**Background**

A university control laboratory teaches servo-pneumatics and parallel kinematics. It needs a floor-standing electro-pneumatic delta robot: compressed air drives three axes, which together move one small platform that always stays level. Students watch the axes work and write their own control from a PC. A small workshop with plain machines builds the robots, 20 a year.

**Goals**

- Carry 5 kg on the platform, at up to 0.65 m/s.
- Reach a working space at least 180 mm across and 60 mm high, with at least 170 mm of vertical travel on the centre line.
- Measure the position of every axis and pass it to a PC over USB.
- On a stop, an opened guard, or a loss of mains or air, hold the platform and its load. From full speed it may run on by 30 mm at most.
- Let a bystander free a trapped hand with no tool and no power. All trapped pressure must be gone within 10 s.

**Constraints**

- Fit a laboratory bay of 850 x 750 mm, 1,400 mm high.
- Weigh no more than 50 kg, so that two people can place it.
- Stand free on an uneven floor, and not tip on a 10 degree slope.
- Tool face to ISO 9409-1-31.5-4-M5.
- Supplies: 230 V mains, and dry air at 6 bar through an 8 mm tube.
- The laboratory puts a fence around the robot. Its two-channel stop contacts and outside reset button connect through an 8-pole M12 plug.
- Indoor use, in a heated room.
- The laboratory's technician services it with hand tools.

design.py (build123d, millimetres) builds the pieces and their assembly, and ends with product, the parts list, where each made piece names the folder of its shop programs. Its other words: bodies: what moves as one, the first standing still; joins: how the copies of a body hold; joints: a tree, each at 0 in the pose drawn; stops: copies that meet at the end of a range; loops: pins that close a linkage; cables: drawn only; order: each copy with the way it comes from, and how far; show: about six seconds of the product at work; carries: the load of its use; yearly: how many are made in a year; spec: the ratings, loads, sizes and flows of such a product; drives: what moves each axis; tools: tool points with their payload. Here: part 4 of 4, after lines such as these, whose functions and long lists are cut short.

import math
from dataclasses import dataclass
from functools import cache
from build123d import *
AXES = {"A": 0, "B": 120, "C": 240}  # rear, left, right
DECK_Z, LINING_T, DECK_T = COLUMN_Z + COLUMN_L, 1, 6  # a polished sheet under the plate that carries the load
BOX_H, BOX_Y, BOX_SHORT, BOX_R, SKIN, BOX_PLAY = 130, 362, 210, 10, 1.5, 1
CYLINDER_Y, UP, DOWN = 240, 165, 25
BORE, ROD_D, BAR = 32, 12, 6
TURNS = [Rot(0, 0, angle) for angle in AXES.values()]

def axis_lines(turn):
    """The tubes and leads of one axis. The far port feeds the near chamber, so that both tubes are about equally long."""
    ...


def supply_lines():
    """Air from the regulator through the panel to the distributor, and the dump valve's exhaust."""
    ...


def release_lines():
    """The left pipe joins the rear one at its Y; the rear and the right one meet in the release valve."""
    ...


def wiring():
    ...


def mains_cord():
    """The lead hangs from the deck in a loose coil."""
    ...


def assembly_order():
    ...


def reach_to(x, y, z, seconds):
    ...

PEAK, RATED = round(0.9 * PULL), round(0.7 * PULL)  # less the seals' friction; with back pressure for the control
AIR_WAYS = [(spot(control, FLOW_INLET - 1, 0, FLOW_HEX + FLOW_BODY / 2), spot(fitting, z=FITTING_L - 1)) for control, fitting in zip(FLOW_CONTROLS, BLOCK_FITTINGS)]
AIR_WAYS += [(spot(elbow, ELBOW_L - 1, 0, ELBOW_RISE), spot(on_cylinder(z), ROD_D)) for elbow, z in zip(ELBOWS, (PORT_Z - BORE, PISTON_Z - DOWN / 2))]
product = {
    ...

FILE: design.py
    # Air, 6 bar: filter-regulator outside the panel, dump valve, distributor, three manifolds; from each two tubes, through a pilot check valve and a flow control, to the cylinder.
    # The working exhausts are piped out of the box. The regulator's tee has a branch for a gripper, which keeps its air on a stop until its slide valve is shut by hand.
    # A stop, an opened guard or a loss of power shuts all 18 valves and dumps the supply. That is the check valves' pilot, so they shut too, as they do when the air fails.
    # Each chamber is thus shut twice and nothing bleeds: a standing platform stays where it is with its load, and from full speed it runs on 10 to 20 mm.
    # The trapped air is let out by hand, with no tool or power. All six chambers open through their bleed valves into the brass pipes, and these end in one release valve; a gauge under the rear pipe shows their pressure.
    # Its vent is the only throttle, so the chambers fall as one, the highest first: a piston's thrust dies away to that on its rod's area, 45 N at 4 bar, and all is empty in 8 s.
    # Only while the button is held does the platform sink, at 0.25 m/s at most; the vacuum valves let air in above the pistons, and the rods' lip seals below.
    # 230 V, 0.8 A: mains lead, T 2 A fuse terminal, mains switch, power supply; earth goes to the rail and the deck, and from a second screw to the cover's stud.
    # 24 V, 6.25 A, from the power supply: controller J1, fused 3 A. It feeds the 5 V converter, both lamps (Q1, Q2, through J3), the safety relay (J2), the sensors and the tool socket.
    # Stop circuit, two channels: safety relay (J8), stop button (J3), guard socket (J9), relay. It closes again only on a reset, and not if a contact has welded.
    # The robot needs a fence, whose gate switch, emergency stop and outside reset (poles 1 to 6) take the place of the bridging plug.
    # The panel's reset button (J11) reaches the relay only through that plug's poles 7 and 8, so it is dead with a fence. The relay's auxiliary contact tells the controller of a stop (J2).
    # Each of these leads ends in a JST XH housing of its own size: dump valve 2 ways (J4), reset 3 (J11), relay contacts 4 (J2), tool 5 (J10), relay channels 6 (J8), front panel 8 (J3), guard 9 (J9).
    # Switched 24 V, 1.6 A at most, through the relay's two contacts in series: dump valve (Q3, J4, 83 mA) and the three driver boards (J5 to J7, flat cables, 0.5 A each).
    # Its only capacitors, 10 uF a board, charge through 22 Ohm: the contacts close on 3.3 A, and the dump valve loses its supply within 10 ms.
    # Each solenoid valve, 83 mA: one transistor of its driver board (Q1 to Q6, set by the shift register U1), through a two-core lead from J1 to J6.
    # 5 V, 0.5 A, from the converter: the controller module. The host comes in by USB. Tool socket (J10): 24 V 0.5 A, two outputs of 0.1 A (Q6, Q7) and one input.
    # Each position sensor, 24 V 30 mA: its three-core lead to its driver board's J8, then a divider and the flat cable to an analogue input.
    "cables": [line for turn in TURNS for line in axis_lines(turn)] + supply_lines() + release_lines() + wiring() + [mains_cord()],
    # The frame is built on trestles, and levelled on its feet before any floor anchor is drawn tight, with 2 N m. Head, cap, neck nuts and every screw on a carriage, link or the platform go in with medium thread lock.
    # The supports' screws get 6 N m, the band's 1 N m; they are tightened with the carriage beside them. Links are set to one length on a jig; neck nuts are tightened with the carriage at the top.
    "order": assembly_order(),
    "show": [
        {"light": True, "seconds": 0.3},
        reach_to(0, 0, 150, 0.8),
        reach_to(-85, -30, 105, 0.7),
        reach_to(-85, -30, 45, 0.5),
        reach_to(-85, -30, 105, 0.5),
        reach_to(85, -30, 105, 0.8),
        reach_to(85, -30, 45, 0.5),
        reach_to(85, -30, 105, 0.5),
        reach_to(0, 90, 100, 0.7),
        reach_to(0, 0, 0, 0.8),
    ],
    "spec": {
        "grams": 44000,
        "size": [None, None, DECK_Z + BOX_H],
        "volts": 230,
        "watts": 60,
        "work": [{"drive": axis, "by": "fluid", "out": axis, "travel": UP + DOWN, "newtons": 70, "rated": RATED} for axis in AXES],
        "flows": [{"of": "air", "bar": BAR, "in": start, "out": end, "bore": 3} for start, end in AIR_WAYS],
        "loads": [{"in": f"Barrel-{k + 1}", "bar": BAR} for k in range(3)],
    },
}
